We make table tennis training machines and sell them to clubs through dealers. We need a serving head, a ball launcher that takes balls from our feeder's column and throws them at the player, for 3,000 machines a year.

1. Throw 40+ balls (40 mm, 2.7 g) at 6 to 35 m/s, up to 90 a minute.
2. Give nine kinds of ball: no spin, top, back, left and right side spin, and the four mixes.
3. Swing at least 22 degrees each way under power, and cross that whole range between two balls.
4. The player sets elevation by hand, from 15 degrees down to 30 up. Hand settings stay put in play.
5. Throwing must be restorable by adjustment as parts wear.
6. The column ends in a flange 66 wide, 12 thick and 55 long, on a body 55 wide. It slides in from the rear and has its own catch. Balls rise in a pushed queue, 25.5 behind its front edge. Our loom ends in a keyed 12-way plug, 4.14 pitch, entering from the rear.
7. Supply is 24 V DC, 2.5 A; rated power in play is 38 W.
8. Level and upright, it is at most 360 high, 390 long and 180 wide, for the carton, and weighs at most 1.65 kg.
9. A 50 N push at the muzzle or outermost edge does no damage; a setting may slip.
10. Use is indoors, dry, 5 to 35 °C.
11. A hand brushing over the head must not meet a fast-moving part. Users must see whether it is still running.
12. Dealers replace worn parts with hand tools, and take off the throwing unit without soldering.
13. Parts and assembly cost at most €90, tools apart. We mould plastics and assemble. Tool money is short, so a part used twice must be one part. Two people assemble at a bench.

**Design reasoning**

**What the ball asks for**

At 35 m/s a ball carries 0.5 × 0.0027 × 35² = 1.7 J. Ninety a minute leaves 0.67 s per ball, in which the head must also swing through 44 degrees. The other load is people: 50 N at the muzzle, which outweighs everything that play does to the structure.

**Two wheels, rolled as a unit**

One wheel always spins the ball, so "no spin" rules it out. Three wheels give side spin without turning anything, but add a third motor of about 160 g and its drive stage, against tight limits on mass and price. Two opposed wheels give a plain ball at equal speeds, and top or back spin at unequal ones. Rolling the pair a quarter turn either way makes that side spin, and angles between give the mixes.

The wheels are 90 mm across and run at 9,000 rpm, so the rim moves at 0.045 × 942 = 42 m/s, which leaves room for slip. A 60 mm wheel would stop at 28 m/s.

Each wheel sits directly on a 24 V brushed 540 motor. A shot takes about 0.0027 × 35 × 42 = 4 J from both wheels, or 3 W each at full rate. That is 3 mN m, perhaps 7 with air drag, against 19 mN m at the 1 A limit. A motor 17 mm longer would take the width from 150 to 181 mm. Brushless motors with encoders would hold speed better, but the price rules them out.

The treads are EVA foam, routed from sheet with bore and tread cut in one setting. Each is bonded and clamped to its hub, so that it can't grow off at speed. Each motor sits in an eccentric disc, 3 mm off centre. Turning both discs sets the gap between wheels from 34.8 to 38.1 mm, which takes up wear.

**Getting a ball round the corner**

Balls arrive vertically and leave nearly level. The sweep axis therefore lies on the rising ball path, inside a tube of 42 mm bore. A corrugated hose, 44 mm clear, turns the balls forward and flexes with the tilt. Its bend radius is 57 mm. A gentler 100 mm bend would lift the head and push it forward by 43 mm, to 370 high and 396 long, over both limits.

A strip spring in the barrel holds the front ball until the feeder pushes it past. The wheels reach the ball through two long windows.

**Swinging fast enough**

The moving mass is mostly the 0.84 kg throwing unit, about 0.18 m out: 0.84 × 0.18² = 0.027 kg m², say 0.029 in all. Crossing 50 degrees in 0.45 s at 150 degrees/s means ramps of 0.12 s. That is 22 rad/s² and 0.63 N m, or about 0.9 with friction.

The hollow axis forces the motor to one side. A NEMA 14 stepper with a 10:1 planetary gearbox stands behind the neck. Its 24-tooth pinion drives a 96-tooth sector, module 0.8, for 40:1 overall. At 1,000 rpm I expect 0.04 N m from the motor: 0.04 × 40 × 0.85 = 1.36 N m. Without the gearbox, the sector alone would give at most 0.12 × 4 = 0.48 N m.

The tube turns in two acetal bushes at the ends of the foot's neck. Their tightest points lie 64 mm apart with 0.3 mm play, so the head leans by 0.3/64, about 1 mm at the muzzle. This also opens the gears, so slots at the motor bracket let the mesh be set last, with the head on.

**Holding the head from one side**

Elevation turns on a single pivot beside the hose, on a support bent from 6 mm 5052 aluminium. A second cheek would add roughly 80 g and a bearing that must line up with the first.

The worst case for the support is a sideways push at 35 degrees up. The muzzle is then 173 mm above the narrowest part of the post, 24 × 6 mm. Bending is 50 × 173 / 144 = 60 MPa and torsion about 41 MPa, or 93 MPa combined; on the upper guard's rim, which stands higher, the same push makes about 105. The yield is near 190. A 4 mm plate would reach about 205 MPa.

The hood pays for the single pivot. A 50 N downward push, 207 mm ahead of the pivot, makes 370 N at the tilt screw, 28 mm behind it. The pivot takes 420 N. The hood's seat lies 41 mm off the centre plane, so 17 N m bends it. It is PA6-GF30, with close upright ribs above the pivot. I estimate 85 MPa there, against about 110 for the damp material. On the guards' front rim, 222 mm ahead, the same push makes 18 N m and the head's weight adds 2.3, which brings it to about 100 MPa, too close to rest on an estimate.

A 240 N disc spring keeps the pivot free of play up to 240 × 0.018 = 4.3 N m; the head's weight asks about 2.3. An M6 screw under a knob sets the angle at 2 degrees per turn, so the full range takes 27 turns. A thumb screw locks it.

**Rolling and clamping the barrel**

The barrel's rear end is its own journal, 34 mm deep in a collar that is bored after moulding to leave 0.15 mm play. A thumb nut draws the slit collar shut. I expect 4.5 N m of grip, so a sideways push on the outermost rim slips it at 4.5 / 0.1195 = 38 N. Stops at 90 degrees each way protect the leads.

**One tool for both wheels**

The carrier's two wheel seats are alike when turned 180 degrees. Discs, covers, hubs, guards and guard plates therefore each need one tool for two places, and so do the sweep bushes. At 3,000 a year moulding pays for the housings and complex shapes: ABS for covers and carrier, PA6-GF30 for foot, hood, collar and motor discs. Flat metal is laser-cut and bent, which avoids stamping dies. Round metal is turned from bar or tube. The guards are clear polycarbonate, so the wheels stay in view.

**Leads that follow three axes**

The 12-way socket sits on the foot. Looms rise to a small board behind the sweep axis, which also carries the optical home sensor. The wheel leads leave the cap at the front, pass under the collar into a slack loop beside it, and end at a latching 4-way plug on the lower arm.

**Building and servicing**

The bushes go into the foot and the motor group into the far shell. The sweep tube follows, then near shell and cap close the housing. Support, hose, hood and collar follow. The throwing unit is built separately and pushed into the collar.

To remove it, a dealer takes out the retaining screw, loosens the clamp and pulls the plug. A wheel comes off after three guard screws and one nut.

**Check against the brief**

1. Speed and rate: rim speed and torque suffice; ball speeds, especially 6 m/s without encoders, to be tested.
2. Nine spins: met, by speed difference and 90 degrees of roll each way.
3. Sweep: range met, 25 degrees each way against 22; 50 degrees in 0.45 s of the 0.67 s by calculation, settling to be tested.
4. Elevation: met, 20 down to 35 up, where 15 and 30 are asked. Each hand setting has a clamp; holding in play to be tested.
5. Wear: met; from a 37 mm gap, each wheel can lose 1.1 mm of radius.
6. Column, ball position and plug: met; the slot is 67 × 12.3 mm at its tightest for the 66 × 12 mm flange, and the cheeks stand 56 mm apart for the 55 mm body. The rails end 25.5 mm ahead of the ball path, and the 12-way socket opens to the rear. Free passage through the hose at both ends of the tilt is to be tested.
7. Power: about 0.5 A per wheel and 0.25 A for the stepper make 30 W in play, under the rated 38, to be tested. At both current limits it is 54 W, within the supply's 60.
8. Size: met, about 327 × 353 × 150 mm within 360 × 390 × 180. Mass: missed, at an estimated 1.9 kg. In this, the guards' run down to the barrel (point 11) takes about 13 cm³ of plastic per wheel, or 0.03 kg for both. I see no cheap way to shed 0.25 kg, since the three motors alone weigh 0.52 kg; will the buyer accept 1.9 kg?
9. Push of 50 N: support met, at 105 MPa of 190; the rest, above all the hood's seat and the carrier's arms, to be worked out in full and tested.
10. Dry rooms: met with vented, unsealed covers. The range of 5 to 35 °C isn't shown: how hot the motors and their ABS covers get in a 35 °C room is to be calculated and measured.
11. Guarding: met for a brushing hand over the rims and faces, but not yet at the windows. Guards over the outer half alone would leave the wheels open toward the barrel, so guards and guard plates run on up to it, over the rim and both faces. They stop 1 mm short of the arms' ribs, and their edge stays 24 mm from the barrel's axis, against 21 for the ball's path. At every gap setting the tread clears the guard's rim by at least 52.4 − 45 − 3 = 4.4 mm, and the screw bosses inside the rim by 50.1 − 45 − 3 = 2.1 mm. Along each window a slot is left, 7 mm across and 11 mm up, so √(7² + 11²) = 13 mm wide, with the wheel 6 mm behind it. A thin finger pushed in there can still reach the wheel. So can a 12 mm test finger, so the barrel's window edges must come up to narrow the slot. The wheels stay in view, but they are round and black, so each clamp disc carries a white stripe to break up the black. It runs right across, which keeps the wheel in balance. How plainly one sees the wheels turn is to be tested, also from the front and under flickering lamps, where a turning mark can seem to stand still.
12. Service: met for the wheels and the throwing unit. The wheel motors have no plugs of their own, so changing one also means remaking its leads at the terminals. Spare motors therefore come with leads and contacts fitted, which the dealer changes in the 4-way socket with an extraction tool.
13. Cost: not costed; parts and the two assemblers' bench time must be priced against the €90 before release. Shared tools, brushed motors, laser-cut plate and the single pivot serve it. One part for two places: met.

One weakness remains. I estimate the arms' lowest resonances near 32 and 56 Hz, inside the wheels' speed range, so the wheels must run true and in balance; how far the arms shake there is to be tested. If it spoils the aim, their ribs must grow taller outside the wheels' rims, and the guards be cut back to clear them.

The buyer's answer on mass, the slots at the windows and the costing hold up the release.

design.py (build123d, millimetres) builds the pieces and their assembly, and ends with product, the parts list, where each made piece names the folder of its shop programs. Its other words: bodies: what moves as one, the first standing still; joins: how the copies of a body hold; joints: a tree, each at 0 in the pose drawn; holds_by: the pair that keeps a setting, or hand, or load; loose: taken away before the rest moves; flexible: thin and springy; stops: copies that meet at the end of a range; couples: gears, screws, belts and cables; followers: pushed along until they touch; cables: drawn only; order: each copy with the way it comes from, and how far; show: about six seconds of the product at work; stands: false if it is held, hung or bolted down; mounted: what a wall, door or bench holds; comes_out: pulls right out; prop: only held or worked on; flexes: a piece that bends as the hinge; bends: pressed aside as the other moves; part_of: the larger machine; in_place: wound, tied or threaded where it sits; yearly: how many are made in a year; spec: the ratings, loads, sizes and flows of such a product; drives: what moves each axis; tools: tool points with their payload. Part 1 of 3:

FILE: design.py
"""Serving head of a two-wheel table tennis trainer: powered sweep, hand-set tilt and roll, two direct-driven foam wheels."""
import functools
import math

from build123d import *


# ---- Pose and ranges
TILT, TILT_RANGE = 3, (-20, 35)
ROLL, ROLL_RANGE = 5, (-90, 90)
SWEEP_RANGE, SWEEP_STOP = (-25, 25), 27
GAP_RANGE = (-22, 11)  # turn of the eccentric: wheel gap 34.8 to 38.1
BALL_D, BORE = 40, 42
BALL_X = 110  # a ball on its way up the barrel; the foremost of a queue waits 40 further on, at the spring
DRAFT = 0.6
SLIP = 0.25  # play of a moulded bore on a metal tube
PILOT, CLEAR = 2.3, 3.3  # holes for 2.9 tapping screws and M3
SMALL_PILOT, SMALL_CLEAR = 1.8, 2.5  # holes for 2.2 tapping screws
SOCKET_PITCH, SOCKET_L, SOCKET_DEPTH, SOCKET_WALL, PLUG_L, PANEL_T = 4.14, 24, 10.2, 0.75, 8, 2  # TE Mini-Universal MATE-N-LOK, which snaps into a panel

# ---- Foot (origin: the sweep axis on the floor)
FOOT_REAR, FOOT_H, FOOT_HALF, CHEEK_Y = -30, 20, 37, 28
DECK_Z, DECK_END = 16.3, 36
RAIL_Y, RAIL_Z, RAIL_END = 33.5, 4, 25.5  # slot for the column's flange, whose own catch holds the foot
BAR_X, BAR_Z, BAR_R, BAR_SLOT_Y, BAR_SEAT_Y = 35, 10, 8.7, 10, 31
NECK_D, NECK_TOP = 56, 97.5  # the neck rises inside the housing
NECK_SCREW_Z, NECK_BOSS_Y, NECK_SEAT_Y = 72, 34, 36.6
HORN_R, HORN_TOP = 30.9, 112.5  # hard stops of the sweep
HEAD_SOCKET, HEAD_WAYS = (12, 38, 27.8), (4, 3)  # front of its panel; it takes the plug of the column from the rear

# ---- Sweep housing and cap
WALL = 2
DRUM_R, BOX_HALF, SHELL_Z, SHELL_TOP = 39.5, 28, 38, 111.5
BOX_REAR_TOP, BOX_REAR_LOW = -105, -91
VENT_X, VENT_Z, VENT_D, VENT_H = -65, 76, 47, 2.5
TIE_X, TIE_Z = -80, 49  # screw from the far side
CAP_SCREW_X, CAP_SCREW_Z, LEG_Y, LEG_W = (-85.6, -42), 107, (21, 24), 8
CAP_R, CAP_HALF, CAP_Z, CAP_TOP, CAP_HOLE = 42.5, 31, SHELL_TOP, 138, 66  # either shell slides out from under the cap
HUMP_FRONT, HUMP_REAR, HUMP_TOP, HUMP_R = -43, -110.5, 161, 27
SLOT_X, SLOT_PITCH, SLOT_COUNT, SLOT_W, SLOT_Z = -55, 6.8, 8, 2.6, (122, 155)

# ---- Sweep drive
TUBE_D, TUBE_Z, TUBE_CHAMFER = 46, (16.6, 151), 0.6
TIE_GROOVE_D, TIE_GROOVE_W, TUBE_GROOVE_Z = 44.6, 3.2, 147.2  # a tie draws each cuff of the hose into a groove, behind a bead
BUSH_D, BUSH_L, BUSH_FLANGE_D, BUSH_FLANGE, BUSH_KEY_R, BUSH_KEY_W, BUSH_SLIT = 50, 8, 55, 1.5, 32, 6, 2
MODULE, SECTOR_TEETH, PINION_TEETH, SECTOR_CUT, BACKLASH = 0.8, 96, 24, 17, 0.1
STEPPER_X = -MODULE * (SECTOR_TEETH + PINION_TEETH) / 2
HUB_Z, HUB_TOP, HUB_R, SECTOR_Z, SECTOR_H = NECK_TOP + BUSH_FLANGE, 138.8, 26, 113.5, 6
HUB_PIN_Z, HUB_PIN_Y, HUB_PIN_HOLE, HUB_SCREW_R, HUB_SCREW_ANGLES = 107, 31.4, 3.1, 28.5, (40, 140, 220, 320)
HUB_BORE, HUB_LEAD, HUB_STOCK = 46.15, 0.5, 0.5  # bored straight, so that the hub stands square on the tube; stock at its lower end
FIN_TOP = CAP_TOP - WALL - 2.3  # the hub's fins stay clear of the cap's roof when the head's weight leans the tube in its bushes
VANE_R, VANE_Z = 34.5, 106
PINION_Z, PINION_HUB_D, PINION_HUB_L, PINION_FACE, PINION_SCREW, PINION_BORE = 104.3, 12, 9, 7, 4, 6.02
BRACKET_T, BRACKET_Z, BRACKET_X, BRACKET_HALF = 3, 94, (-88, -30), BOX_HALF - WALL
BRACKET_LIP_X, BRACKET_LIP_TOP, BRACKET_SCREW_X, BRACKET_SCREW_Z, MESH_TRAVEL = (-79, -49), 110, (-73, -55), 104, 1.2
STEPPER_S, STEPPER_L, GEARBOX_D, GEARBOX_L, GEARBOX_RATIO = 35, 28, 32, 23, 10  # NEMA 14 with a planetary stage
STEPPER_PCD, STEPPER_PILOT, STEPPER_SHAFT, STEPPER_SHAFT_L, STEPPER_FLAT = 26, 16, 6, 20, 2.5
BOARD_X, BOARD_HALF, BOARD_T, BOARD_HOLES, BOARD_SHAFT_D, SPACER_L = (-88, -27.5), 21.5, 1.6, [(-72, -17), (-72, 17)], 9, 3
BOARD_Z = BRACKET_Z + BRACKET_T + SPACER_L
XH_PITCH = 2.5  # JST XH
LOOM_X, LEAD_X, SEAT_Z = 33.6, 34, 85  # where looms and wheel leads pass the shells' floor and rib
PLUGS = {"J1": (8, -82, 0), "J2": (3, -73, -6.5), "J3": (4, -73, 5.8), "J4": (2, -63, -6), "J5": (2, -63, 6)}  # ways, x, y

# ---- Tilt link (origin: on the barrel's axis above the sweep axis, with the barrel level)
PIVOT_X, PIVOT_Z, PIVOT_RISE = 20, 212, 5  # on the far side
SUPPORT_T, SUPPORT_BEND, SUPPORT_RING_R, SUPPORT_Y, SUPPORT_TOP, SUPPORT_HOLE = 6, 9, 34, 43.4, 257, 3.1
SUPPORT_LOW_X, SUPPORT_HIGH_X, SUPPORT_KNEE_Z, SUPPORT_EYE_R, SUPPORT_NOSE_R = (-22, 2), (-17, 22), 176, 34, 8.5  # the roof meets its front edge at 37 degrees
NUT_D, NUT_L, NUT_FLANGE_D, NUT_FLANGE, PIVOT_NUT_Y = 8, 6, 13, 1, 34.4  # flanged M6 press-in nuts of tilt screw and pivot
PIVOT_D, PIVOT_PLAY, PIVOT_FLANGE_D, PIVOT_FLANGE, PIVOT_BORE = 10, 0.03, 36, 1.5, 6.2
THRUST_BORE, THRUST_T, LINING_T, SEAT_WASHER_T = 20, 1, 1, 1  # PTFE washer inside the support, PTFE-lined bush and DIN 988 shim rings outside
SEAT_WASHER_D, PIVOT_WASHER_D, PIVOT_WASHER_T = 16, 25, 1.5  # under the disc spring's inner edge, and over its outer edge
PIVOT_STEP_D, PIVOT_STEP = THRUST_BORE - 0.2, 0.6
DISC_SPRING_D, DISC_SPRING_T, DISC_SPRING_FREE, DISC_SPRING_FITTED = 20, 0.5, 1.15, 0.75  # 240 N: the pivot stays shut up to 4.3 N m across it, and brakes with 0.4 N m
PAD_X, PAD_Y, PAD_TOP = (1.5, 50.5), SUPPORT_Y - THRUST_T - PIVOT_FLANGE, 31  # the hood's seat for the pivot's flange
PAD_POCKET_ANGLES, PAD_SLOTS, PAD_SLOT_L, PAD_SLOT_W = (225, 315), [(3.2, 11.5), (9.6, 9.5)], 8, 1.6  # pockets below the pivot, slots to both sides above it
NUT_ROOM, NUT_ROOM_R = 1.5, 1.2  # the rear wall ends so far over the flange of the pivot's nut, in a round corner
PIVOT_L = PIVOT_FLANGE + THRUST_T + SUPPORT_T + LINING_T + SEAT_WASHER_T + DISC_SPRING_FITTED
TILT_LOCK_R, TILT_LOCK_ANGLE, TILT_LOCK_SLOT, TILT_LOCK_Y = 26, 15, 5, SUPPORT_Y - 0.1  # a thumb screw clamps the hood to the support, through an arc slot
KNOB_X, KNOB_Z, KNOB_D, KNOB_H, KNOB_NECK_D, KNOB_THREAD, KNOB_CHAMFER, TILT_SCREW_L = -8, 281, 34, 13, 9, 12, 0.8, 45
HOSE_R, HOSE_END_R, HOSE_ROOT_R, HOSE_BEND, HOSE_FOLDS = 31, 29, 25, 57, 14
HOSE_BORE, HOSE_WALL = 44, 1  # clear between the roots of its folds
CUFF_D, CUFF_BORE, CUFF_WAIST, CUFF_THROAT = 49, 45.6, 47.8, 43
FERRULE_X, FERRULE_GROOVE_X, FERRULE_FLANGE_D, FERRULE_FLANGE, FERRULE_LEAD = (56.5, 70), 60.5, 48.6, 1.5, 0.8
HOOD_X, HOOD_HALF, HOOD_Z, HOOD_CORNER, HOOD_WALL, HOOD_REAR_WALL = (14, 62.5), 37, (-17, 35), 20, 2.5, 4.5
ARCH_R, VISOR_R, VISOR_END, WING_TOP = 29.6, 34, 70, 14
REAR_ARCH_R, REAR_ARCH_TOP = 32, 30.5  # clears the hose at the highest tilt
LEVER_END, LEVER_Z, LEVER_HALF, LEVER_RIB, GABLE_X, GABLE_TOP = -21.5, (27, 40), (3.6, 17), 4, (15.4, 19.6), 42
TONGUE_END, TONGUE_Z, TONGUE_SCREW = 88, (-10, 7), (83, 31.8)
TAB_END, TAB_HALF, TAB_SCREW_X = 77, 8, 69.5  # ties the collar's crown to the hood, 46 above the wings' lower ends
COLLAR_X, COLLAR_R, COLLAR_PART, COLLAR_BORE = (63, 104.5), 29, 77, 49.15  # its nose runs on inside the carrier
LIP_X = (67, FERRULE_X[1] - FERRULE_FLANGE)  # shoulder for the ferrule's flange
BLOCK_END, BLOCK_Y, BLOCK_Z, CREST_X, CREST_R = 91.5, 37.5, (-14, 11), 88, 33
LUG_END, LUG_HALF, LUG_Z, CLAMP_X, CLAMP_Z, SLIT = 87, 13, -48, 75, -40, 2
STOP_END, STOP_R, STOP_SCREW_X, STOP_SEAT, STOP_SEAT_X = 111, (25.4, 28.3), 108.2, 24.3, (104, 116)  # roll stop

# ---- Rolling head
BARREL_X, BARREL_D, MOUTH_D, TAPER_X = (70.5, 227), 49, 45, 159
GROOVE_X, GROOVE_W, GROOVE_D, RETAINER_Z = 83, 3.3, 45.4, 29.1
WINDOW_X, WINDOW_Z, WINDOW_R = (160, 217), 10, 14  # 7 below the treads at their closest; a higher edge would narrow the slot under the guards
SPRING_X, SPRING_T, SPRING_W, SPRING_SEAT, SPRING_SCREW_X = 122, 0.3, 7, 23.9, 127
SPRING_LEGS, SPRING_ANGLES, SPRING_BEND, SPRING_HOLE = (23, 16, 4), (24, 54), 2, 3.2  # its crest, at 160, lies 11 to 18 before the wheels first touch the ball
SPRING_SLOT_X, SPRING_SEAT_X, SPRING_SLOT_W, SPRING_SLOT_R = (144, 167), (121, 149), 9, 3
CARRIER_X, CARRIER_R, CARRIER_WALL = (93, 145), (35, 33), 2.5
ARM_Y, ARM_R = (13.5, 17.5), 34
RIB_T, RIB_H, BUTTRESS_R, BUTTRESS_X, BUTTRESS_H = 2.4, 3.3, 49.5, (129, 139), 13.5  # on the arms' inner faces, behind the wheels
RIBS = [(216, 250), (210.5, 226), (205, 213), (199, 203), (193, 193), (187, 183), (181, 172)]  # each rib's angle about the wheel, and where it meets the motor's seat
SIDE_SCREW_X, SIDE_SEAT_Y = 140, 27.2
CLIP_X, CLIP_Y, CLIP_Z, CLIP_SPAN = 97.5, -3, -37, 9.5
WHEEL_SOCKET, WHEEL_WAYS = (126, 24.8, -45), (2, 2)  # front of its panel, on the lower arm
RING_X, RING_R, RING_SHOULDER, RING_SCREW_X, RING_SCREW_ANGLE, RING_SEAT = (145, 158), 32.3, 153, 149.5, 36, 31.3

# ---- Wheel module (origin: the eccentric's centre in the wheel's middle plane; z toward the motor)
MODULE_X, MODULE_Z, ECCENTRIC = 186, 63.5, 3
WHEEL_D, WHEEL_W, WHEEL_BORE, FOAM_BORE = 90, 18, 38, 37.5
SKIRT_R, SKIRT_ANGLES = 35.6, (-95, 15)  # the plate's skirt pilots on the arm
PLATE_T, PLATE_R, PLATE_SCREW_R, PLATE_SCREW_ANGLES = 2.5, 56, 29.5, (0, 120, 240)
DISC_Z = ARM_Y[1] + PLATE_T
COVER_Z = DISC_Z + PLATE_T
FLANGE_R, CUP_D, MOTOR_Z = 33, 46.6, 14
LOCK_R, LOCK_ANGLES, PIN_ANGLES = 29, (30, 210), (100, 280)
AIR_R, AIR_D = 18.4, 4.4  # holes through which the wheel draws air past the motor
COVER_BASE_R, COVER_R, COVER_STEP, COVER_TOP = 22, 21, 38, 73.5
CHANNEL_X, CHANNEL_H = ECCENTRIC - 19.7, 46  # way for the lead beside the motor
GUARD_R, GUARD_FACE, GUARD_TURN, GUARD_SCREW_R, GUARD_SCREW_ANGLES, GUARD_SCREW_SINK = 55, -14.5, -7, 52.6, (10, 83, 156), 1
GUARD_REAR, GUARD_EDGE, GUARD_STEP = (-24, -34.5), [(-17, -45), (37, -38.8), (48, -31)], -1  # edge toward the barrel, turned with the guard; the rear wall stops below the arm's ribs
DOME_R, DOME_H = 14.5, 10
HUB_FLANGE_D, HUB_WEB, CLAMP_DISC_D = 44, (-8.5, -6), 50
MARK_L, MARK_W, MARK_BORE, MARK_T = 46, 20, 16.4, 0.1
ARBOR_AF, ARBOR_Z, ARBOR_STUD, ARBOR_SCREW_Z, ARBOR_BORE, ARBOR_BORE_L = 10, 9, -18, 5, 3.19, 7.9  # the bore's step seats on the shaft's end
MOTOR_D, MOTOR_L, MOTOR_SHAFT, MOTOR_SHAFT_L, MOTOR_BOSS, MOTOR_P = 35.8, 50, 3.175, 13, 13, 25  # 540 can

X, Y, Z = Vector(1, 0, 0), Vector(0, 1, 0), Vector(0, 0, 1)
ADD, CUT, COMMON = Mode.ADD, Mode.SUBTRACT, Mode.INTERSECT


def tan(angle):
    return math.tan(math.radians(angle))


def polar(r, angle, centre=(0, 0)):
    return centre[0] + r * math.cos(math.radians(angle)), centre[1] + r * math.sin(math.radians(angle))


def side(y=0):
    """The plane of x and z at y; it looks toward -y."""
    return Plane.XZ.offset(-y)


def peg(d, at, way, length, draft=0):
    """A round boss or core pin, d across where it starts; it narrows by its draft."""
    plane = Plane(origin=at, z_dir=way)
    return Solid.make_cone(d / 2, d / 2 - length * tan(draft), length, plane) if draft else Solid.make_cylinder(d / 2, length, plane)


def block(x, y, z):
    return Solid.make_box(abs(x[1] - x[0]), abs(y[1] - y[0]), abs(z[1] - z[0]), Plane((min(x), min(y), min(z))))


def outline(*corners):
    """A flat outline through (u, v) or (u, v, corner radius)."""
    if sum(a[0] * b[1] - b[0] * a[1] for a, b in zip(corners, corners[1:] + corners[:1])) < 0:
        corners = corners[::-1]
    face = Face(Wire.make_polygon([c[:2] for c in corners]))
    for c in corners:
        if len(c) > 2:
            face = face.fillet_2d(c[2], [min(face.vertices(), key=lambda v: math.dist((v.X, v.Y), c[:2]))])
    return face


def drawn(face, plane, depth, draft=0):
    """An outline drawn out from a plane, to either side of it, narrowing by its draft."""
    face = face.faces()[0]
    face = plane * (face if face.normal_at().Z * depth > 0 else -face)
    way = plane.z_dir * depth
    return Solid.extrude_taper(face, way, draft) if draft else Solid.extrude(face, way)


def turned(*corners, angle=360):
    """An outline of (r, z) turned about z."""
    return Solid.revolve(Plane.XZ * outline(*corners), angle, Axis.Z)


def arc_slot(r, start, end, width):
    with BuildSketch() as slot:
        SlotArc(Edge.make_three_point_arc(polar(r, start), polar(r, (start + end) / 2), polar(r, end)), width)
    return slot.sketch


def petals(count, inner, outer, width, turn=0, centre=(0, 0)):
    with BuildSketch() as star:
        with Locations(centre), PolarLocations((inner + outer) / 2, count, turn):
            Ellipse((outer - inner) / 2, width / 2)
    return star.sketch.faces()


def keyhole(r, half, blend):
    """Plan of housing and cap: a drum, blended into a box that runs to the rear."""
    with BuildSketch() as plan:
        with Locations(Rot(0, 0, 180)):
            Circle(r)
        with Locations((-65, 0)):
            Rectangle(130, 2 * half)
        fillet(plan.vertices().filter_by_position(Axis.X, -60, 0), blend)
    return plan.sketch


def teeth(count, indices):
    """Edges of involute teeth, from root to root; tooth 0 points along +x."""
    pitch = MODULE * count / 2
    base, root, tip = pitch * math.cos(math.radians(20)), pitch - 1.25 * MODULE, pitch + MODULE
    involute = lambda r: math.degrees(math.tan(a := math.acos(min(base / r, 1))) - a)
    half = lambda r: 90 / count - math.degrees(BACKLASH / 2 / pitch) + involute(pitch) - involute(r)
    low, edges = max(base, root), []
    for k in indices:
        mid = 360 * k / count
        for s in (-1, 1):
            edges.append(Edge.make_three_point_arc(*(polar(r, mid + s * half(r)) for r in (low, (low + tip) / 2, tip))))
            if low > root:
                edges.append(Edge.make_line(polar(root, mid + s * half(low)), polar(low, mid + s * half(low))))
        edges.append(Edge.make_line(polar(tip, mid - half(tip)), polar(tip, mid + half(tip))))
        edges.append(Edge.make_line(polar(root, mid + half(low)), polar(root, mid + 360 / count - half(low))))
    return edges, polar(root, 360 * indices[0] / count - half(low)), polar(root, 360 * (indices[-1] + 1) / count - half(low))


def socket_half(ways):
    """Half the width and height of a socket of so many columns and rows."""
    return [n * SOCKET_PITCH / 2 + SOCKET_WALL for n in ways]


def socket_window(ways, length):
    """The panel's cut-out, from its front face to the rear."""
    w, h = [v + 0.1 for v in socket_half(ways)]
    return block((0, -length), (-w, w), (-h, h))


HEAD_PANEL, WHEEL_PANEL = Pos(HEAD_SOCKET), Pos(WHEEL_SOCKET) * Rot(-90, 0, 0)


# ======== Foot
def foot_tunnel():
    """The room between the cheeks."""
    half = lambda z: CHEEK_Y + (FOOT_H - z) * tan(DRAFT)
    under = drawn(outline((-half(-30), -30), (half(-30), -30), (half(DECK_Z), DECK_Z), (-half(DECK_Z), DECK_Z)), Plane.YZ.offset(FOOT_REAR - 5), 90)
    front = drawn(outline((-half(-30), -30), (half(-30), -30), (half(21), 21), (-half(21), 21)), Plane.YZ.offset(DECK_END + 0.5), 18.5)
    return under, front & drawn(outline((DECK_END + 0.5, -30), (60, -30), (60, 22), (DECK_END + 1, 22)), side(40), 80)


def foot_rail(s):
    """The groove in one cheek, open to the rear."""
    return drawn(outline((s * 26, RAIL_Z - 0.6), (s * (RAIL_Y + 0.6), RAIL_Z - 0.6), (s * (RAIL_Y + 0.6), DECK_Z + 0.6), (s * 26, DECK_Z + 0.6)), Plane.YZ.offset(FOOT_REAR - 1), RAIL_END - FOOT_REAR + 1, DRAFT)


def bush_flange(play=0):
    """With the key that keeps the bush from turning."""
    with BuildSketch() as plan:
        Circle(BUSH_FLANGE_D / 2 + play)
        Rectangle(BUSH_KEY_R + play, BUSH_KEY_W + 2 * play, align=(Align.MIN, Align.CENTER))
    return plan.sketch


def foot_recess():
    """The lower bush lies flush in it, its key trapped by the stop bar"""
    return drawn(bush_flange(0.2), Plane.XY.offset(DECK_Z - 0.5), BUSH_FLANGE + 0.5)


def foot_horns():
    """The hub's screw bosses meet their ends, and the upper bush's key lies between them"""
    end = 90 - SWEEP_STOP - 6.8
    with BuildSketch() as horns:
        add(outline((0, 0), polar(80, -end), polar(80, end)))
        Circle(HORN_R, mode=COMMON)
        Circle(NECK_D / 2, mode=CUT)
        Rectangle(80, BUSH_KEY_W + 0.4, mode=CUT)
    ledge = Rot(0, 0, -end) * turned((NECK_D / 2 - 1, NECK_TOP - 6), (HORN_R, NECK_TOP - 2), (HORN_R, NECK_TOP), (NECK_D / 2 - 1, NECK_TOP), angle=2 * end)
    return [ledge, *[drawn(f, Plane.XY.offset(NECK_TOP), HORN_TOP - NECK_TOP, DRAFT) for f in horns.sketch.faces()]]


def foot_panel():
    """Frame of the head socket"""
    (x, y, z), (w, h) = HEAD_SOCKET, socket_half(HEAD_WAYS)
    frame = outline((x, z - h - 2.6), (x, z + h + 2.6), (x - PANEL_T - 0.3, z + h + 2.6), (x - PANEL_T - 0.3, z - h - 2.6))
    return drawn(frame, side(24.5), 24.5 - y - w - 2.8, 0.5)


@functools.cache
def make_foot():
    crown = CHEEK_Y * tan(DRAFT)
    low, top = -crown, FOOT_H + crown
    knuckle = (top - low) / 2
    with BuildPart() as foot:
        with BuildSketch() as cheek:
            add(outline((FOOT_REAR, low), (BAR_X, low), (BAR_X, top), (FOOT_REAR, top, 4)))
            with Locations((BAR_X, BAR_Z)):
                Circle(knuckle)
        add([drawn(cheek.sketch, side(), s * FOOT_HALF, DRAFT) for s in (1, -1)])
        fillet([e for e in foot.edges() if abs(e.center().Y) > FOOT_HALF - 0.01], 1.2)
        add(turned((0, FOOT_H - 2), (NECK_D / 2, FOOT_H - 2), (NECK_D / 2, SHELL_Z + WALL + 0.3), (NECK_D / 2 + 2.8, SHELL_Z + WALL + 0.5), (NECK_D / 2 + 2.8, SHELL_Z + 4.5), (NECK_D / 2, SHELL_Z + 4.7), (NECK_D / 2, NECK_TOP), (0, NECK_TOP)))
        gusset = outline((NECK_D / 2 - 2, FOOT_H - 1), (DECK_END, FOOT_H - 1), (NECK_D / 2 + 1, SHELL_Z - 0.3), (NECK_D / 2 - 2, SHELL_Z - 0.3))
        add(drawn(gusset, side(1.5), 3))
        add(foot_horns())
        add(foot_panel())
        for s in (1, -1):
            add(peg(7, (0, s * 26, NECK_SCREW_Z), s * Y, NECK_BOSS_Y - 26, 1))
            add(peg(PILOT, (0, s * NECK_BOSS_Y, NECK_SCREW_Z), -s * Y, 8, 0.5), mode=CUT)
            add(peg(12.8, (BAR_X, s * FOOT_HALF, BAR_Z), -s * Y, FOOT_HALF - BAR_SEAT_Y, 1), mode=CUT)
            add(peg(CLEAR, (BAR_X, s * FOOT_HALF, BAR_Z), -s * Y, 12), mode=CUT)
            add(foot_rail(s), mode=CUT)
        add([*foot_tunnel(), foot_recess()], mode=CUT)
        seat, mouth, mid = BUSH_D / 2, DECK_Z + BUSH_FLANGE, (DECK_Z + NECK_TOP) / 2
        waist = seat - (NECK_TOP - mid) * tan(DRAFT)
        add(turned((0, mouth), (seat + 0.5, mouth), (seat, mouth + 0.5), (waist, mid), (seat, NECK_TOP - 0.5), (seat + 0.5, NECK_TOP), (0, NECK_TOP)), mode=CUT)
        add(HEAD_PANEL * socket_window(HEAD_WAYS, PANEL_T + 1), mode=CUT)
    return foot.part


def bar_recesses():
    slots = [drawn(outline((y - 2.3, -10), (y + 2.3, -10), (y + 2.3, -2.5), (y - 2.3, -2.5)), Plane.YZ.offset(11), -9, DRAFT) for y in (BAR_SLOT_Y, -BAR_SLOT_Y)]
    return [*slots, block((8.6, 11), (-1.8, 1.8), (0, 4.5))]


@functools.cache
def make_stop_bar():
    """Closes the rails at the front (origin on its axis)."""
    half, deck, lip, root = CHEEK_Y - 0.05, DECK_Z - BAR_Z - 0.1, FOOT_H - BAR_Z, DECK_END + 1.2 - BAR_X
    with BuildSketch() as section:
        Circle(BAR_R)
        add(block((-10, root), (deck, 10), (0, 1)).faces().sort_by(Axis.Z)[0], mode=CUT)
        add(outline((root, 1.2), (10.6, 1.2), (10.6, lip, 7.5), (root, lip)))
    pocket = arc_slot(4.6, 145, 402, 3.6)
    with BuildPart() as bar:
        for s in (1, -1):
            add(drawn(section.sketch, side(), s * half, DRAFT))
        for s in (1, -1):
            add(drawn(pocket, side(s * half), s * (half - 1.2), DRAFT), mode=CUT)
            add(peg(PILOT + 0.15, (0, s * half, 0), -s * Y, half - 2, 0.5), mode=CUT)
        add(bar_recesses(), mode=CUT)
    return bar.part


def bush_slit():
    """At the side, where the head's weight doesn't bear."""
    return drawn(outline((-BUSH_SLIT / 2, 20), (BUSH_SLIT / 2, 20), (BUSH_SLIT / 2, 30), (-BUSH_SLIT / 2, 30)), Plane.XY.offset(-BUSH_L), BUSH_L + BUSH_FLANGE, -DRAFT)


@functools.cache
def make_sweep_bush():
    """Split, so that it takes the size of its seat, and greased"""
    bore, seat = TUBE_D / 2 + 0.15, BUSH_D / 2 - 0.05
    with BuildPart() as bush:
        extrude(bush_flange(), amount=BUSH_FLANGE)
        add(turned((0, 0), (seat, 0), (seat - (BUSH_L - 0.5) * tan(DRAFT), 0.5 - BUSH_L), (seat - 0.5, -BUSH_L), (0, -BUSH_L)))
        add(turned((0, BUSH_FLANGE), (bore + 0.5, BUSH_FLANGE), (bore + BUSH_L * tan(DRAFT), BUSH_FLANGE - 0.5), (bore, -BUSH_L), (0, -BUSH_L)), mode=CUT)
        add(bush_slit(), mode=CUT)
    return bush.part


# ======== Sweep housing
def shell_body(inset, top):
    """The near half of the housing, from the parting outward."""
    lean = (BOX_REAR_LOW - BOX_REAR_TOP) / (SHELL_TOP - SHELL_Z)
    low = SHELL_Z + inset
    profile = outline((50, low), (50, top), (BOX_REAR_TOP + inset - (top - SHELL_TOP) * lean, top), (BOX_REAR_LOW + inset - inset * lean, low, 13 - inset))
    with BuildPart() as body:
        add(drawn(keyhole(DRUM_R - inset, BOX_HALF - inset, 8 + inset), Plane.XY.offset(20), 110))
        add(drawn(profile, side(), 45, DRAFT), mode=COMMON)
        rim = [e for e in body.edges() if e.center().Y < -0.5 and e.bounding_box().max.Z < top + 0.01 and (e.center().Z < low + 1 or e.center().X < -78) and e.center().Z < top - 1]
        fillet(rim, 4.5 - inset)
    return body.part


def vent_dome(inset):
    r = VENT_D / 2 - inset / 3
    return side(inset - BOX_HALF).location * Pos(VENT_X, VENT_Z) * Rot(0, 0, 30) * turned((0, -0.5), (r, -0.5), (r - 3.6, VENT_H, 4), (0, VENT_H))


def shell_floor_holes():
    """For the neck, and for the two looms in front of it."""
    return [peg(NECK_D + 0.2, (0, 0, SHELL_Z - 1), Z, 60), drawn(outline((27, -4.7), (36.2, -4.7, 2), (36.4, 1), (27, 1)), Plane.XY.offset(SHELL_Z - 1), 8)]


@functools.cache
def shell_half():
    """What both shells share, drawn as the near one."""
    inner = WALL - BOX_HALF
    with BuildPart() as shell:
        add(shell_body(0, SHELL_TOP))
        with BuildSketch() as flash:  # the drum's upper rear stands a step proud, behind a slanted crease
            with BuildLine():
                ThreePointArc((-24, 52), (13, 86), (39, SHELL_TOP + 1))
                Polyline((39, SHELL_TOP + 1), (-24, SHELL_TOP + 1), (-24, 52))
            make_face()
        add(drawn(flash.sketch, side(), 45, DRAFT) & peg(2 * DRUM_R, (0.5, -0.65, SHELL_TOP), -Z, 70) & drawn(outline((-30, 40), (50, 40), (50, SHELL_TOP), (-30, SHELL_TOP)), side(), 45, DRAFT))
        add(vent_dome(0))
        add(shell_body(WALL, SHELL_TOP + 1), mode=CUT)
        add(vent_dome(WALL), mode=CUT)
        add([drawn(f, side(inner + 1), 8) for f in petals(6, 4, 18, 2.8, 0, (VENT_X, VENT_Z))], mode=CUT)
        seat = drawn(outline((-20, SEAT_Z), (45, SEAT_Z), (45, SEAT_Z + 1.6), (-20, SEAT_Z + 1.6)), side(-DRUM_R), -DRUM_R, 0.5)  # bears on the neck, and takes the pull of the wheel leads
        add((seat & peg(2 * DRUM_R - 2, (0, 0, SEAT_Z - 1), Z, 4)) - drawn(outline((LEAD_X - 1.8, 1), (LEAD_X - 1.6, -3.3, 1), (45, -3.3), (45, 1)), Plane.XY.offset(SEAT_Z - 1), 4))
        for x in CAP_SCREW_X:
            add(peg(8.4, (x, inner - 0.5, CAP_SCREW_Z), Y, BOX_HALF - WALL + 0.4 - LEG_Y[1]))
            add([peg(5.9, (x, inner, CAP_SCREW_Z), -Y, 3), peg(CLEAR, (x, inner, CAP_SCREW_Z), Y, 3)], mode=CUT)
        add(peg(9.6, (0, 1.5 - DRUM_R, NECK_SCREW_Z), Y, DRUM_R - 1.5 - NECK_BOSS_Y, 1))
        add([peg(5.9, (0, -NECK_SEAT_Y, NECK_SCREW_Z), -Y, 4, -1), peg(CLEAR, (0, -NECK_SEAT_Y, NECK_SCREW_Z), Y, 3)], mode=CUT)
        add(shell_floor_holes(), mode=CUT)
    return shell.part


@functools.cache
def make_near_shell():
    inner = WALL - BOX_HALF
    with BuildPart() as shell:
        add(shell_half())
        add(peg(6.3, (TIE_X, inner - 0.5, TIE_Z), Y, 0.5 - inner, DRAFT))
        add(peg(PILOT + 0.1, (TIE_X, 0, TIE_Z), -Y, -inner - 1, 0.5), mode=CUT)
        for z in (BRACKET_Z - 1.7, BRACKET_Z + BRACKET_T + 0.1):  # groove for the motor bracket's edge
            add([block((x - 4, x + 4), (inner - 0.5, inner + 2.8), (z, z + 1.6)) for x in (-84, -42)])
    return shell.part


@functools.cache
def make_far_shell():
    with BuildPart() as shell:
        add(mirror(shell_half(), Plane.XZ, mode=Mode.PRIVATE))
        add(peg(10.2, (TIE_X, BOX_HALF - 1, TIE_Z), -Y, BOX_HALF - 1, DRAFT))
        add([peg(6.2, (TIE_X, 2.5, TIE_Z), Y, BOX_HALF, -DRAFT), peg(CLEAR, (TIE_X, 0, TIE_Z), Y, 3)], mode=CUT)
        with BuildSketch(side(BOX_HALF)):  # slots that set the gears' mesh
            with Locations(*[(x, BRACKET_SCREW_Z) for x in BRACKET_SCREW_X]):
                SlotCenterToCenter(MESH_TRAVEL, CLEAR)
        extrude(amount=WALL, mode=CUT)
    return shell.part


def cap_body():
    profile = outline((50, CAP_Z), (50, CAP_TOP), (HUMP_FRONT, CAP_TOP, 1.5), (HUMP_FRONT, HUMP_TOP, 5.5), (HUMP_REAR - 3, HUMP_TOP, HUMP_R), (HUMP_REAR + 2.5, CAP_Z))
    with BuildPart() as body:
        add(drawn(keyhole(CAP_R, CAP_HALF, 18), Plane.XY.offset(100), 70))
        add(drawn(profile, side(), 45, DRAFT), mode=COMMON)
        fillet([e for e in body.edges() if e.center().Y < -0.5 and e.center().Z > CAP_Z + 1 and (e.bounding_box().min.Z > CAP_TOP - 2 or e.center().X < -100)], 4)
        mirror(about=Plane.XZ)
    return body.part


def cap_room(wall=WALL):
    rear = HUMP_REAR + wall + 2.6
    low, high = CAP_TOP - wall - 0.3, HUMP_TOP - wall - 0.3
    profile = outline((50, CAP_Z - 1), (50, low), (HUMP_FRONT - wall, low, 3), (HUMP_FRONT - wall - 0.3, high, 3.5), (rear + 0.6, high, HUMP_R - 6), (rear, CAP_Z - 1))
    with BuildPart() as room:
        add(drawn(keyhole(CAP_R - wall + 0.1, CAP_HALF - wall + 0.1, 20), Plane.XY.offset(CAP_Z - 2), 55, DRAFT))
        add(drawn(profile, side(45), 90), mode=COMMON)
        fillet([e for e in room.edges() if e.center().Z > CAP_Z and e.bounding_box().size.Y < 50 and (e.bounding_box().min.Z > low - 0.1 or e.center().X < -100)] + [e for e in room.edges() if e.center().X > 0 and e.center().Z > low - 0.1], 2.4)
    return room.part


def cap_legs(top):
    """They hang from the roof, inside the shells"""
    return [drawn(outline(*[(x + i * LEG_W / 2, s * y) for i, y in zip((-1, 1, 1, -1), (LEG_Y[0], LEG_Y[0], LEG_Y[1], LEG_Y[1]))]), Plane.XY.offset(CAP_SCREW_Z - 4), top - CAP_SCREW_Z + 4, -0.5) for s in (1, -1) for x in CAP_SCREW_X]


def cap_vents():
    r = HUMP_R - (HUMP_TOP - SLOT_Z[1])
    with BuildSketch() as vents:
        for k in range(SLOT_COUNT):
            x = SLOT_X - k * SLOT_PITCH
            top = SLOT_Z[1] - r + math.sqrt(r * r - min(x - HUMP_REAR - HUMP_R, 0) ** 2)
            with Locations((x, (SLOT_Z[0] + top) / 2)):
                SlotOverall(top - SLOT_Z[0], SLOT_W, rotation=90)
    return [drawn(f, side(s * (CAP_HALF + 1)), s * 4) for f in vents.sketch.faces() for s in (1, -1)]


def cap_notch():
    """The way out for the wheel leads."""
    return drawn(outline((30, -3.6), (40, -3.6, 2), (40, 3.6, 2), (30, 3.6)), Plane.XY.offset(CAP_TOP - 6), 8)


@functools.cache
def make_cap():
    with BuildPart() as room:
        add(cap_room())
        add(cap_legs(HUMP_TOP), mode=CUT)
        for s in (1, -1):
            for x in CAP_SCREW_X:  # webs that stand on the shells' rim
                web = drawn(outline((x - 0.75, SHELL_TOP), (x + 0.75, SHELL_TOP), (x + 1.25, HUMP_TOP), (x - 1.25, HUMP_TOP)), side(40), 80)
                add(web & block((-120, 0), (s * (LEG_Y[0] + 1), s * 40), (CAP_Z, HUMP_TOP)), mode=CUT)
    with BuildPart() as cap:
        add(cap_body())
        add(room.part, mode=CUT)
        add(peg(CAP_HOLE, (0, 0, CAP_TOP - 4), Z, 5), mode=CUT)
        add(cap_legs(CAP_Z + 1))
        add([peg(4, (x, -30, CAP_SCREW_Z), Y, 60) for x in CAP_SCREW_X], mode=CUT)  # for M3 inserts
        add([*cap_vents(), cap_notch()], mode=CUT)
    return cap.part


# ======== Sweep drive
def tie_groove(z):
    low, high = z - TIE_GROOVE_W / 2, z + TIE_GROOVE_W / 2
    return turned((TIE_GROOVE_D / 2, low), (TUBE_D, low), (TUBE_D, high), (TIE_GROOVE_D / 2, high))


@functools.cache
def make_sweep_tube():
    with BuildPart() as tube:
        with BuildSketch():
            Circle(TUBE_D / 2)
            Circle(BORE / 2, mode=CUT)
        extrude(amount=TUBE_Z[1] - TUBE_Z[0])
        chamfer(tube.edges().filter_by(GeomType.CIRCLE), TUBE_CHAMFER)
        add(tie_groove(TUBE_GROOVE_Z - TUBE_Z[0]), mode=CUT)
        add(peg(3, (0, -TUBE_D, HUB_PIN_Z - TUBE_Z[0]), Y, 2 * TUBE_D), mode=CUT)  # M3; the screws end 0.4 short of the bore
    return tube.part


@functools.cache
def make_sweep_sector(moulded=False):
    """Hub of the sweep tube, with the toothed sector, the home vane and the posts for the tilt support. Its bore is moulded with draft and stock, then bored."""
    web, rim, bore = SECTOR_Z + 2.8, MODULE * SECTOR_TEETH / 2 - 4, HUB_BORE / 2 - HUB_STOCK * moulded
    waist = HUB_Z + HUB_LEAD + HUB_STOCK * moulded
    middle = SECTOR_TEETH // 2
    edges, first, last = teeth(SECTOR_TEETH, range(middle - SECTOR_CUT // 2, middle + SECTOR_CUT // 2 + 1))
    inside = lambda p, r: polar(r, math.degrees(math.atan2(p[1], p[0])))
    ring = Face(Wire([*edges, Edge.make_line(last, inside(last, rim)), Edge.make_three_point_arc(inside(last, rim), (-rim, 0), inside(first, rim)), Edge.make_line(inside(first, rim), first)]))
    with BuildPart() as hub:
        add(turned((bore, waist), (HUB_BORE / 2 + HUB_LEAD, HUB_Z), (HUB_R - 0.2, HUB_Z), (HUB_R, SECTOR_Z), (32.5, SECTOR_Z), (32.5, web), (HUB_R + 0.2, web), (HUB_R - 0.1, HUB_TOP), (bore + (HUB_TOP - waist) * tan(0.55) * moulded, HUB_TOP)))
        with BuildSketch(Plane.XY.offset(SECTOR_Z)):
            add(outline((0, 0), (2 * first[0], 2 * first[1]), (2 * last[0], 2 * last[1])))
            Circle(rim + 1.5, mode=COMMON)
            Circle(30, mode=CUT)
        extrude(amount=web - SECTOR_Z)
        add(drawn(ring, Plane.XY.offset(SECTOR_Z), SECTOR_H))
        add(Rot(0, 0, 180) * turned((VANE_R - 0.7, VANE_Z), (VANE_R + 0.7, VANE_Z), (VANE_R + 0.85, SECTOR_Z), (VANE_R - 0.85, SECTOR_Z), angle=SWEEP_RANGE[1] + 5))
        for a in HUB_SCREW_ANGLES:
            add(peg(6.6, (*polar(HUB_SCREW_R, a), web), Z, HUB_TOP - web, DRAFT))
            add(peg(PILOT + 0.1, (*polar(HUB_SCREW_R, a), HUB_TOP), -Z, 21, 0.5), mode=CUT)
        for a in HUB_SCREW_ANGLES[1:3]:  # fins that run under the cap, so that the head can't be lifted out
            add(Rot(0, 0, a) * drawn(outline((30.5, -1.2), (36, -1.2), (36, 1.2), (30.5, 1.2)), Plane.XY.offset(SECTOR_Z), FIN_TOP - SECTOR_Z, DRAFT))
        for s in (1, -1):
            add(drawn(outline((-3.4, SECTOR_Z), (-3.25, HUB_PIN_Z - 3.3, 3), (3.25, HUB_PIN_Z - 3.3, 3), (3.4, SECTOR_Z)), side(s * 25), s * (25 - HUB_PIN_Y)))
            add([peg(HUB_PIN_HOLE, (0, s * 22, HUB_PIN_Z), s * Y, 10), peg(3, (0, s * (HUB_R + 1.9), web), -Z, web - HUB_PIN_Z - 3, 1)], mode=CUT)
    return hub.part


@functools.cache
def make_pinion():
    with BuildPart() as pinion:
        add(peg(PINION_HUB_D, (0, 0, 0), Z, PINION_HUB_L))
        add(drawn(Face(Wire(teeth(PINION_TEETH, range(PINION_TEETH))[0])), Plane.XY.offset(PINION_HUB_L), PINION_FACE))
        Hole(PINION_BORE / 2)
        add(peg(3, (0, 0, PINION_SCREW), Y, PINION_HUB_D), mode=CUT)
    return pinion.part


STEPPER_HOLES = [polar(STEPPER_PCD / 2, a, (STEPPER_X, 0)) for a in range(45, 360, 90)]


def bracket_plan():
    y, bend = BRACKET_HALF, BRACKET_HALF - 2 * BRACKET_T
    with BuildSketch() as plan:
        add(outline((BRACKET_X[0], 0.2 - y, 2), (-36, 0.2 - y, 2), (BRACKET_X[1], 6 - y, 2), (BRACKET_X[1], bend, 2), (BRACKET_X[0], bend, 2)))
        with Locations((STEPPER_X, 0)):
            Circle(STEPPER_PILOT / 2 + 0.1, mode=CUT)  # the gearbox's face: pilot 16, four M3 on PCD 26
        with Locations(*STEPPER_HOLES):
            Circle(1.7, mode=CUT)
    return plan.sketch


@functools.cache
def make_motor_bracket():
    t, y = BRACKET_T, BRACKET_HALF
    with BuildPart() as bracket:
        extrude(bracket_plan(), amount=t)
        with Locations(*BOARD_HOLES):
            Hole(1.5)
        top = BRACKET_LIP_TOP - BRACKET_Z
        add(drawn(outline((y - 2 * t - 0.1, 0), (y, 0, 2 * t), (y, top), (y - t, top), (y - t, t, t), (y - 2 * t - 0.1, t)), Plane.YZ.offset(BRACKET_LIP_X[0]), BRACKET_LIP_X[1] - BRACKET_LIP_X[0]))
        add([peg(3, (x, y, BRACKET_SCREW_Z - BRACKET_Z), -Y, t) for x in BRACKET_SCREW_X], mode=CUT)
    return bracket.part


@functools.cache
def make_head_board():
    with BuildPart() as board:
        with BuildSketch():
            add(outline(*[(x, s * BOARD_HALF, 2) for x, s in zip((BOARD_X[0], BOARD_X[1], BOARD_X[1], BOARD_X[0]), (-1, -1, 1, 1))]))
            with Locations((STEPPER_X, 0)):
                Circle(BOARD_SHAFT_D / 2, mode=CUT)
            with Locations(*BOARD_HOLES):
                Circle(1.6, mode=CUT)
        extrude(amount=BOARD_T)
    return board.part


# ======== Tilt link
def support_base():
    """Outline of the tilt support's ring, in x and y."""
    (rear, front), bend = SUPPORT_LOW_X, SUPPORT_Y - SUPPORT_BEND
    with BuildSketch() as base:
        Circle(SUPPORT_RING_R)
        add(outline((rear, 20), (front, 20), (front, bend), (rear, bend)))
        Circle(CUFF_D / 2 + 0.2, mode=CUT)
        with Locations(*[polar(HUB_SCREW_R, a) for a in HUB_SCREW_ANGLES]):
            Circle(SUPPORT_HOLE / 2, mode=CUT)
    return base.sketch


def tilt_slot():
    return arc_slot(TILT_LOCK_R, TILT_LOCK_ANGLE + TILT_RANGE[0], TILT_LOCK_ANGLE + TILT_RANGE[1], TILT_LOCK_SLOT)


def support_post():
    """Outline of its upright between the bends, in x and z."""
    low, high = HUB_TOP + SUPPORT_T + SUPPORT_BEND, SUPPORT_TOP - SUPPORT_T - SUPPORT_BEND
    (rear, front), (top_rear, top_front) = SUPPORT_LOW_X, SUPPORT_HIGH_X
    with BuildSketch() as post:
        eye = PIVOT_X + SUPPORT_EYE_R
        add(outline((rear, low), (front, low), (front, SUPPORT_KNEE_Z, 20), (eye, PIVOT_Z - 7, 8), (eye, PIVOT_Z + 16, 20), (eye - 11, high - 2, 8), (top_front, high - 2, 1.5), (top_front, high),
                    (top_rear, high), (top_rear, high - 10), (rear, SUPPORT_KNEE_Z)))
        with Locations((PIVOT_X, PIVOT_Z)):
            Circle(PIVOT_D / 2 + LINING_T, mode=CUT)
            add(tilt_slot(), mode=CUT)
    return post.sketch


def support_nose():
    """Outline of its top flange, in x and y."""
    (rear, front), bend, r = SUPPORT_HIGH_X, SUPPORT_Y - SUPPORT_BEND, SUPPORT_NOSE_R
    with BuildSketch() as nose:
        add(outline((rear, bend), (rear, -r, r), (KNOB_X + r, -r, r), (KNOB_X + r, 6, 10), (front, bend - 6, 3), (front, bend)))
        with Locations((KNOB_X, 0)):
            Circle(NUT_D / 2, mode=CUT)
    return nose.sketch


@functools.cache
def make_tilt_support():
    t, r = SUPPORT_T, SUPPORT_BEND
    with BuildPart() as support:
        add(drawn(support_base(), Plane.XY.offset(HUB_TOP), t))
        add(drawn(support_post(), side(SUPPORT_Y), -t))
        add(drawn(support_nose(), Plane.XY.offset(SUPPORT_TOP), -t))
        for (x0, x1), z, s in ((SUPPORT_LOW_X, HUB_TOP + t + r, -1), (SUPPORT_HIGH_X, SUPPORT_TOP - t - r, 1)):
            at = (x0, SUPPORT_Y - r, z)
            add((peg(2 * (r + t), at, X, x1 - x0) - peg(2 * r, at, X, x1 - x0)) & block((x0, x1), (at[1], at[1] + r + t), (z, z + s * (r + t))))
    return support.part


@functools.cache
def make_pivot_bush():
    """Journal of the tilt. Its step centres the thrust washer, and its length sets the disc spring"""
    r, step, top, end = (PIVOT_D - PIVOT_PLAY) / 2, PIVOT_STEP_D / 2, PIVOT_FLANGE + PIVOT_STEP, PIVOT_L
    with BuildPart() as bush:
        with BuildSketch(Plane.XZ):
            add(outline((PIVOT_BORE / 2, 0), (PIVOT_FLANGE_D / 2, 0), (PIVOT_FLANGE_D / 2, PIVOT_FLANGE), (step, PIVOT_FLANGE), (step, top), (r, top), (r, end - 0.3), (r - 0.3, end), (PIVOT_BORE / 2, end)))
        revolve(axis=Axis.Z)
    return bush.part


def screw_tip(tilt):
    """Height of the tilt screw's end when the barrel stands at that angle; at the lowest, the lever rests on the nut."""
    return SUPPORT_TOP - SUPPORT_T - NUT_FLANGE - (PIVOT_X - KNOB_X) * math.radians(tilt - TILT_RANGE[0])


def cam_point(tilt):
    """Where the screw then bears on the lever: an involute, so that the screw is never pushed sideways."""
    p = Vector(KNOB_X - PIVOT_X, screw_tip(tilt) - PIVOT_Z).rotate(Axis.Z, -tilt)
    return PIVOT_X + p.X, PIVOT_RISE + p.Y


KNOB_DOWN, KNOB_OUT = screw_tip(TILT) - screw_tip(TILT_RANGE[1]), SUPPORT_TOP + 1 - screw_tip(TILT)
KNOB_NECK_L = round(KNOB_Z - SUPPORT_TOP - KNOB_DOWN, 1)


@functools.cache
def make_hose_ferrule():
    """Spigot for the hose. Its flange lies between the collar's lip and the barrel, clear of the roll clamp"""
    r, bore, flange, end = TUBE_D / 2, BORE / 2, FERRULE_FLANGE_D / 2, FERRULE_X[1] - FERRULE_X[0]
    with BuildPart() as ferrule:
        with BuildSketch(Plane.XZ):
            add(outline((bore + FERRULE_LEAD, 0), (r - TUBE_CHAMFER, 0), (r, TUBE_CHAMFER), (r, end - FERRULE_FLANGE), (flange, end - FERRULE_FLANGE), (flange, end), (bore, end), (bore, FERRULE_LEAD)))
        revolve(axis=Axis.Z)
        add(tie_groove(FERRULE_GROOVE_X - FERRULE_X[0]), mode=CUT)
    return ferrule.part


@functools.cache
def make_tilt_knob():
    r, c = KNOB_D / 2, KNOB_CHAMFER
    with BuildPart() as knob:
        with BuildSketch(Plane.XZ):
            add(outline((3, -KNOB_NECK_L), (KNOB_NECK_D / 2, -KNOB_NECK_L), (KNOB_NECK_D / 2, 0), (r - c, 0), (r, c), (r, KNOB_H - c), (r - c, KNOB_H), (0, KNOB_H),
                        (0, KNOB_THREAD + 5.5 - KNOB_NECK_L), (2.5, KNOB_THREAD + 4 - KNOB_NECK_L), (2.5, KNOB_THREAD + 1.5 - KNOB_NECK_L), (3, KNOB_THREAD + 1.5 - KNOB_NECK_L)))
        revolve(axis=Axis.Z)
    return knob.part


def hood_body(inset=0):
    x0, x1, half = HOOD_X[0] + inset * HOOD_REAR_WALL / HOOD_WALL, HOOD_X[1] - inset, HOOD_HALF - inset
    plan = outline((x0, -half, 4 - inset), (x1, -half, HOOD_CORNER - inset), (x1, half, HOOD_CORNER - inset), (x0, half, 4 - inset))
    return drawn(plan, Plane.XY.offset(HOOD_Z[0]), HOOD_Z[1] - HOOD_Z[0] - inset, DRAFT)


def arch(r, x, length, centre=0, lean=DRAFT):
    """A round-topped tunnel along x, open below."""
    (u, v), foot = polar(r, lean), r + 40 * tan(lean)
    edges = [Edge.make_three_point_arc((u, centre + v), (0, centre + r), (-u, centre + v)), *Wire.make_polygon([(-u, centre + v), (-foot, centre - 40), (foot, centre - 40), (u, centre + v)], close=False).edges()]
    return drawn(Face(Wire(edges)), Plane.YZ.offset(x), length)


def hood_snout():
    """Visor over the collar, the two wings and their tongues."""
    x, (low, high) = COLLAR_PART, TONGUE_Z
    profile = outline((45, HOOD_Z[0]), (x - 0.1, HOOD_Z[0]), (x, low), (TONGUE_END, low), (TONGUE_END - 0.2, high - 1), (TONGUE_END - 1.2, high), (x, high), (x - 0.1, WING_TOP), (VISOR_END, WING_TOP), (VISOR_END - 0.3, 36), (45, 36))
    return arch(VISOR_R, 45, 45) & drawn(profile, side(40), 80)


def hood_tab():
    """It lies on the flat of the collar's crown"""
    plan = outline((HOOD_X[1] - 1.5, -TAB_HALF), (TAB_END, -TAB_HALF, 6), (TAB_END, TAB_HALF, 6), (HOOD_X[1] - 1.5, TAB_HALF))
    return drawn(plan, Plane.XY.offset(RETAINER_Z), VISOR_R - 0.4 - RETAINER_Z, 1)


def tab_hole(reach):
    """For an M4 countersunk screw, which leaves the joint no play."""
    top = VISOR_R - 0.7
    return Pos(TAB_SCREW_X, 0) * turned((0, RETAINER_Z - 0.1), (2.15, RETAINER_Z - 0.1), (2.15, top - 2.35), (4.5, top), (4.55, top + reach), (0, top + reach))

def hood_lever():
    """Two cheeks with the cam between them. They run on over the roof, and a gable takes their load to the side walls"""
    (tip, root), (low, top), front, roof = LEVER_HALF, LEVER_Z, HOOD_X[0] + 2, HOOD_Z[1] - 0.5
    cam = [cam_point(a) for a in (TILT_RANGE[1] + 3, 25, 15, 0, -12, TILT_RANGE[0] - 6)]
    with BuildSketch() as floor:
        with BuildLine():
            Spline(*cam[::-1])
            Polyline(cam[0], (cam[0][0] + 0.1, low), (cam[-1][0], low), cam[-1])
        make_face()
    body = drawn(outline((front, -root), (front, root), (LEVER_END, tip), (LEVER_END, -tip)), Plane.XY.offset(low), top - low, 1)
    channel = drawn(outline((front, LEVER_RIB - root), (front, root - LEVER_RIB), (KNOB_X, 3.6), (KNOB_X, -3.6)), Plane.XY.offset(low), top - low, -1)
    cheeks = (body & drawn(outline((KNOB_X, low), (front, low), (front, top), (5.5, top), (KNOB_X + 0.3, top - 5.2)), side(20), 40)) - channel
    ribs = [drawn(outline((front - 0.3, y - 1.7), (50, y - 1.7), (50, y + 1.7), (front - 0.3, y + 1.7)), Plane.XY.offset(roof), top - roof, 1) & drawn(outline((front - 1, roof), (50, roof), (24, top), (front - 1, top)), side(20), 40) for y in (root - LEVER_RIB / 2, LEVER_RIB / 2 - root)]
    gable = drawn(outline((GABLE_X[0], -35), (GABLE_X[1], -35), (GABLE_X[1], 35), (GABLE_X[0], 35)), Plane.XY.offset(roof), GABLE_TOP - roof, 1) & drawn(outline((-34, roof), (34, roof), (root, GABLE_TOP, 10), (-root, GABLE_TOP, 10)), Plane.YZ, 40)
    return [body & drawn(floor.sketch, side(20), 40), cheeks, *ribs, gable]


def lever_pocket():
    """It cores out the cam from below"""
    rear, front = LEVER_END + 6, -1.5
    return drawn(outline((rear, -2, 0.8), (front, -6, 1), (front, 6, 1), (rear, 2, 0.8)), Plane.XY.offset(LEVER_Z[0]), 1.8, 2)


def hood_arches():
    """Room for the collar in front, for the hose behind, and for the flange of the pivot's nut."""
    low, top = HOOD_Z[0], PIVOT_RISE + NUT_FLANGE_D / 2 + NUT_ROOM
    nut = drawn(outline((26, low), (PIVOT_NUT_Y + (top - low) * tan(DRAFT), low), (PIVOT_NUT_Y, top, NUT_ROOM_R), (26, top)), Plane.YZ, PIVOT_X + NUT_FLANGE_D / 2 + 1)
    return [arch(ARCH_R, 44, 50), arch(REAR_ARCH_R, HOOD_X[0] - 1, HOOD_REAR_WALL + 2, REAR_ARCH_TOP - REAR_ARCH_R), nut]


TILT_LOCK = polar(TILT_LOCK_R, TILT_LOCK_ANGLE, (PIVOT_X, PIVOT_RISE))


def pivot_seat():
    (rear, front), low = PAD_X, HOOD_Z[0]
    return outline((rear, low), (front, low), (front - 0.6, PAD_TOP, 12), (rear + 0.6, PAD_TOP, 18))


def pivot_pockets():
    """They core out the seat. Above the pivot, where the rear wall brings in the lever's load, narrow slots leave close upright ribs"""
    with BuildSketch() as pockets:
        with Locations((PIVOT_X, PIVOT_RISE)):
            add([arc_slot(11.2, a - 16, a + 16, 7.6) for a in PAD_POCKET_ANGLES])
            with Locations(*[(s * x, z) for x, z in PAD_SLOTS for s in (1, -1)]):
                SlotOverall(PAD_SLOT_L, PAD_SLOT_W, rotation=90)
        add([outline((PAD_X[1] - 11.5, -14, 1), (PAD_X[1] - 3.2, -14, 1), (PAD_X[1] - 3.2, 4, 1), (PAD_X[1] - 11.5, 4, 1)),
             outline((11.5, PAD_TOP - 9.5, 1), (24, PAD_TOP - 8.8, 8), (34, PAD_TOP - 13, 1), (PAD_X[1] - 4.5, PAD_TOP - 12, 1), (PAD_X[1] - 9.5, PAD_TOP - 3.2, 1), (17, PAD_TOP - 3.2, 4), (11.5, PAD_TOP - 6, 1))])
    return [drawn(f, side(PAD_Y), PAD_Y - HOOD_HALF - 0.3, 1) for f in pockets.sketch.faces()]


def pivot_holes():
    """For the pivot's nut and the M4 insert of the lock"""
    return [peg(NUT_D, (PIVOT_X, PAD_Y, PIVOT_RISE), -Y, PAD_Y - PIVOT_NUT_Y + 0.1), peg(5, (TILT_LOCK[0], TILT_LOCK_Y, TILT_LOCK[1]), -Y, 6)]


@functools.cache
def make_hood():
    with BuildPart() as room:
        add(hood_body(HOOD_WALL))
        fillet(room.edges().group_by(Axis.Z)[-1], 0.8)
    with BuildPart() as hood:
        add(hood_body())
        fillet(hood.edges().group_by(Axis.Z)[-1], 1)
        add(hood_snout())
        add(drawn(pivot_seat(), side(PAD_Y), 8) & drawn(outline((PIVOT_NUT_Y - 0.4, HOOD_Z[0]), (PAD_Y, HOOD_Z[0]), (PAD_Y, PAD_TOP), (PIVOT_NUT_Y + 0.2, PAD_TOP)), Plane.YZ, 60))
        add(room.part, mode=CUT)
        add(hood_arches(), mode=CUT)
        add([*hood_lever(), hood_tab()])
        add(peg(9.6, (TILT_LOCK[0], PAD_Y, TILT_LOCK[1]), Y, TILT_LOCK_Y - PAD_Y, 2))
        add([lever_pocket(), tab_hole(2), *pivot_pockets(), *pivot_holes()], mode=CUT)
        add([peg(SMALL_PILOT, (TONGUE_SCREW[0], s * TONGUE_SCREW[1], TONGUE_Z[0]), Z, 12, 0.5) for s in (1, -1)], mode=CUT)
    return hood.part


def both_ways(face, x0, x1):
    """An outline in y and z, drafted to both sides of the collar's parting."""
    return [drawn(face, Plane.YZ.offset(COLLAR_PART), x - COLLAR_PART, DRAFT) for x in (x0, x1)]


def collar_pockets():
    low, high = TONGUE_Z
    for s in (1, -1):
        tongue = drawn(outline((s * 26, low - 0.12), (s * (VISOR_R + 0.4), low - 0.12), (s * (VISOR_R + 0.4), high + 0.25), (s * 26, high + 0.25)), Plane.YZ.offset(COLLAR_PART), TONGUE_END + 0.5 - COLLAR_PART, DRAFT)
        yield tongue - peg(2 * COLLAR_R, (COLLAR_PART, 0, 0), X, 15, -DRAFT)
        yield drawn(outline((s * 4, -27.8, 1), (s * 13.6, -24.2, 1.3), (s * 8.6, -34, 3), (s * 8.6, LUG_Z + 3, 1), (s * 4, LUG_Z + 3, 1)), Plane.YZ.offset(COLLAR_X[0]), LUG_END - 3 - COLLAR_X[0], DRAFT)


def clamp_hole(reach):
    seat = (CLAMP_X, 2 - LUG_HALF, CLAMP_Z)
    return [peg(4.8, seat, Y, 2 * LUG_HALF - 1.9, DRAFT), peg(11.5, seat, -Y, reach)]


def collar_bore(moulded):
    """Room for the hose's cuff, the lip, and the seat of the barrel: moulded with draft and stock, then bored straight."""
    (rear, front), cuff, lip = COLLAR_X, CUFF_D / 2 + 0.5, TUBE_D / 2 + 0.15
    mouth = COLLAR_BORE / 2 - 0.1 * moulded
    end = mouth - (front - LIP_X[1]) * tan(0.55) * moulded
    return Rot(0, 90, 0) * turned((0, rear), (cuff + 0.5, rear), (cuff + 0.05, rear + 0.5), (cuff, LIP_X[0]), (lip, LIP_X[0]), (lip, LIP_X[1]), (end, LIP_X[1]),
                                  (mouth, front - 0.5 - 0.1 * moulded), (COLLAR_BORE / 2 + 0.5, front), (0, front))


def crown_holes():
    """For the inserts of the hood's screw and the retaining screw"""
    return [peg(d, (x, 0, 22), Z, RETAINER_Z - 22) for d, x in ((5, TAB_SCREW_X), (4, GROOVE_X))]
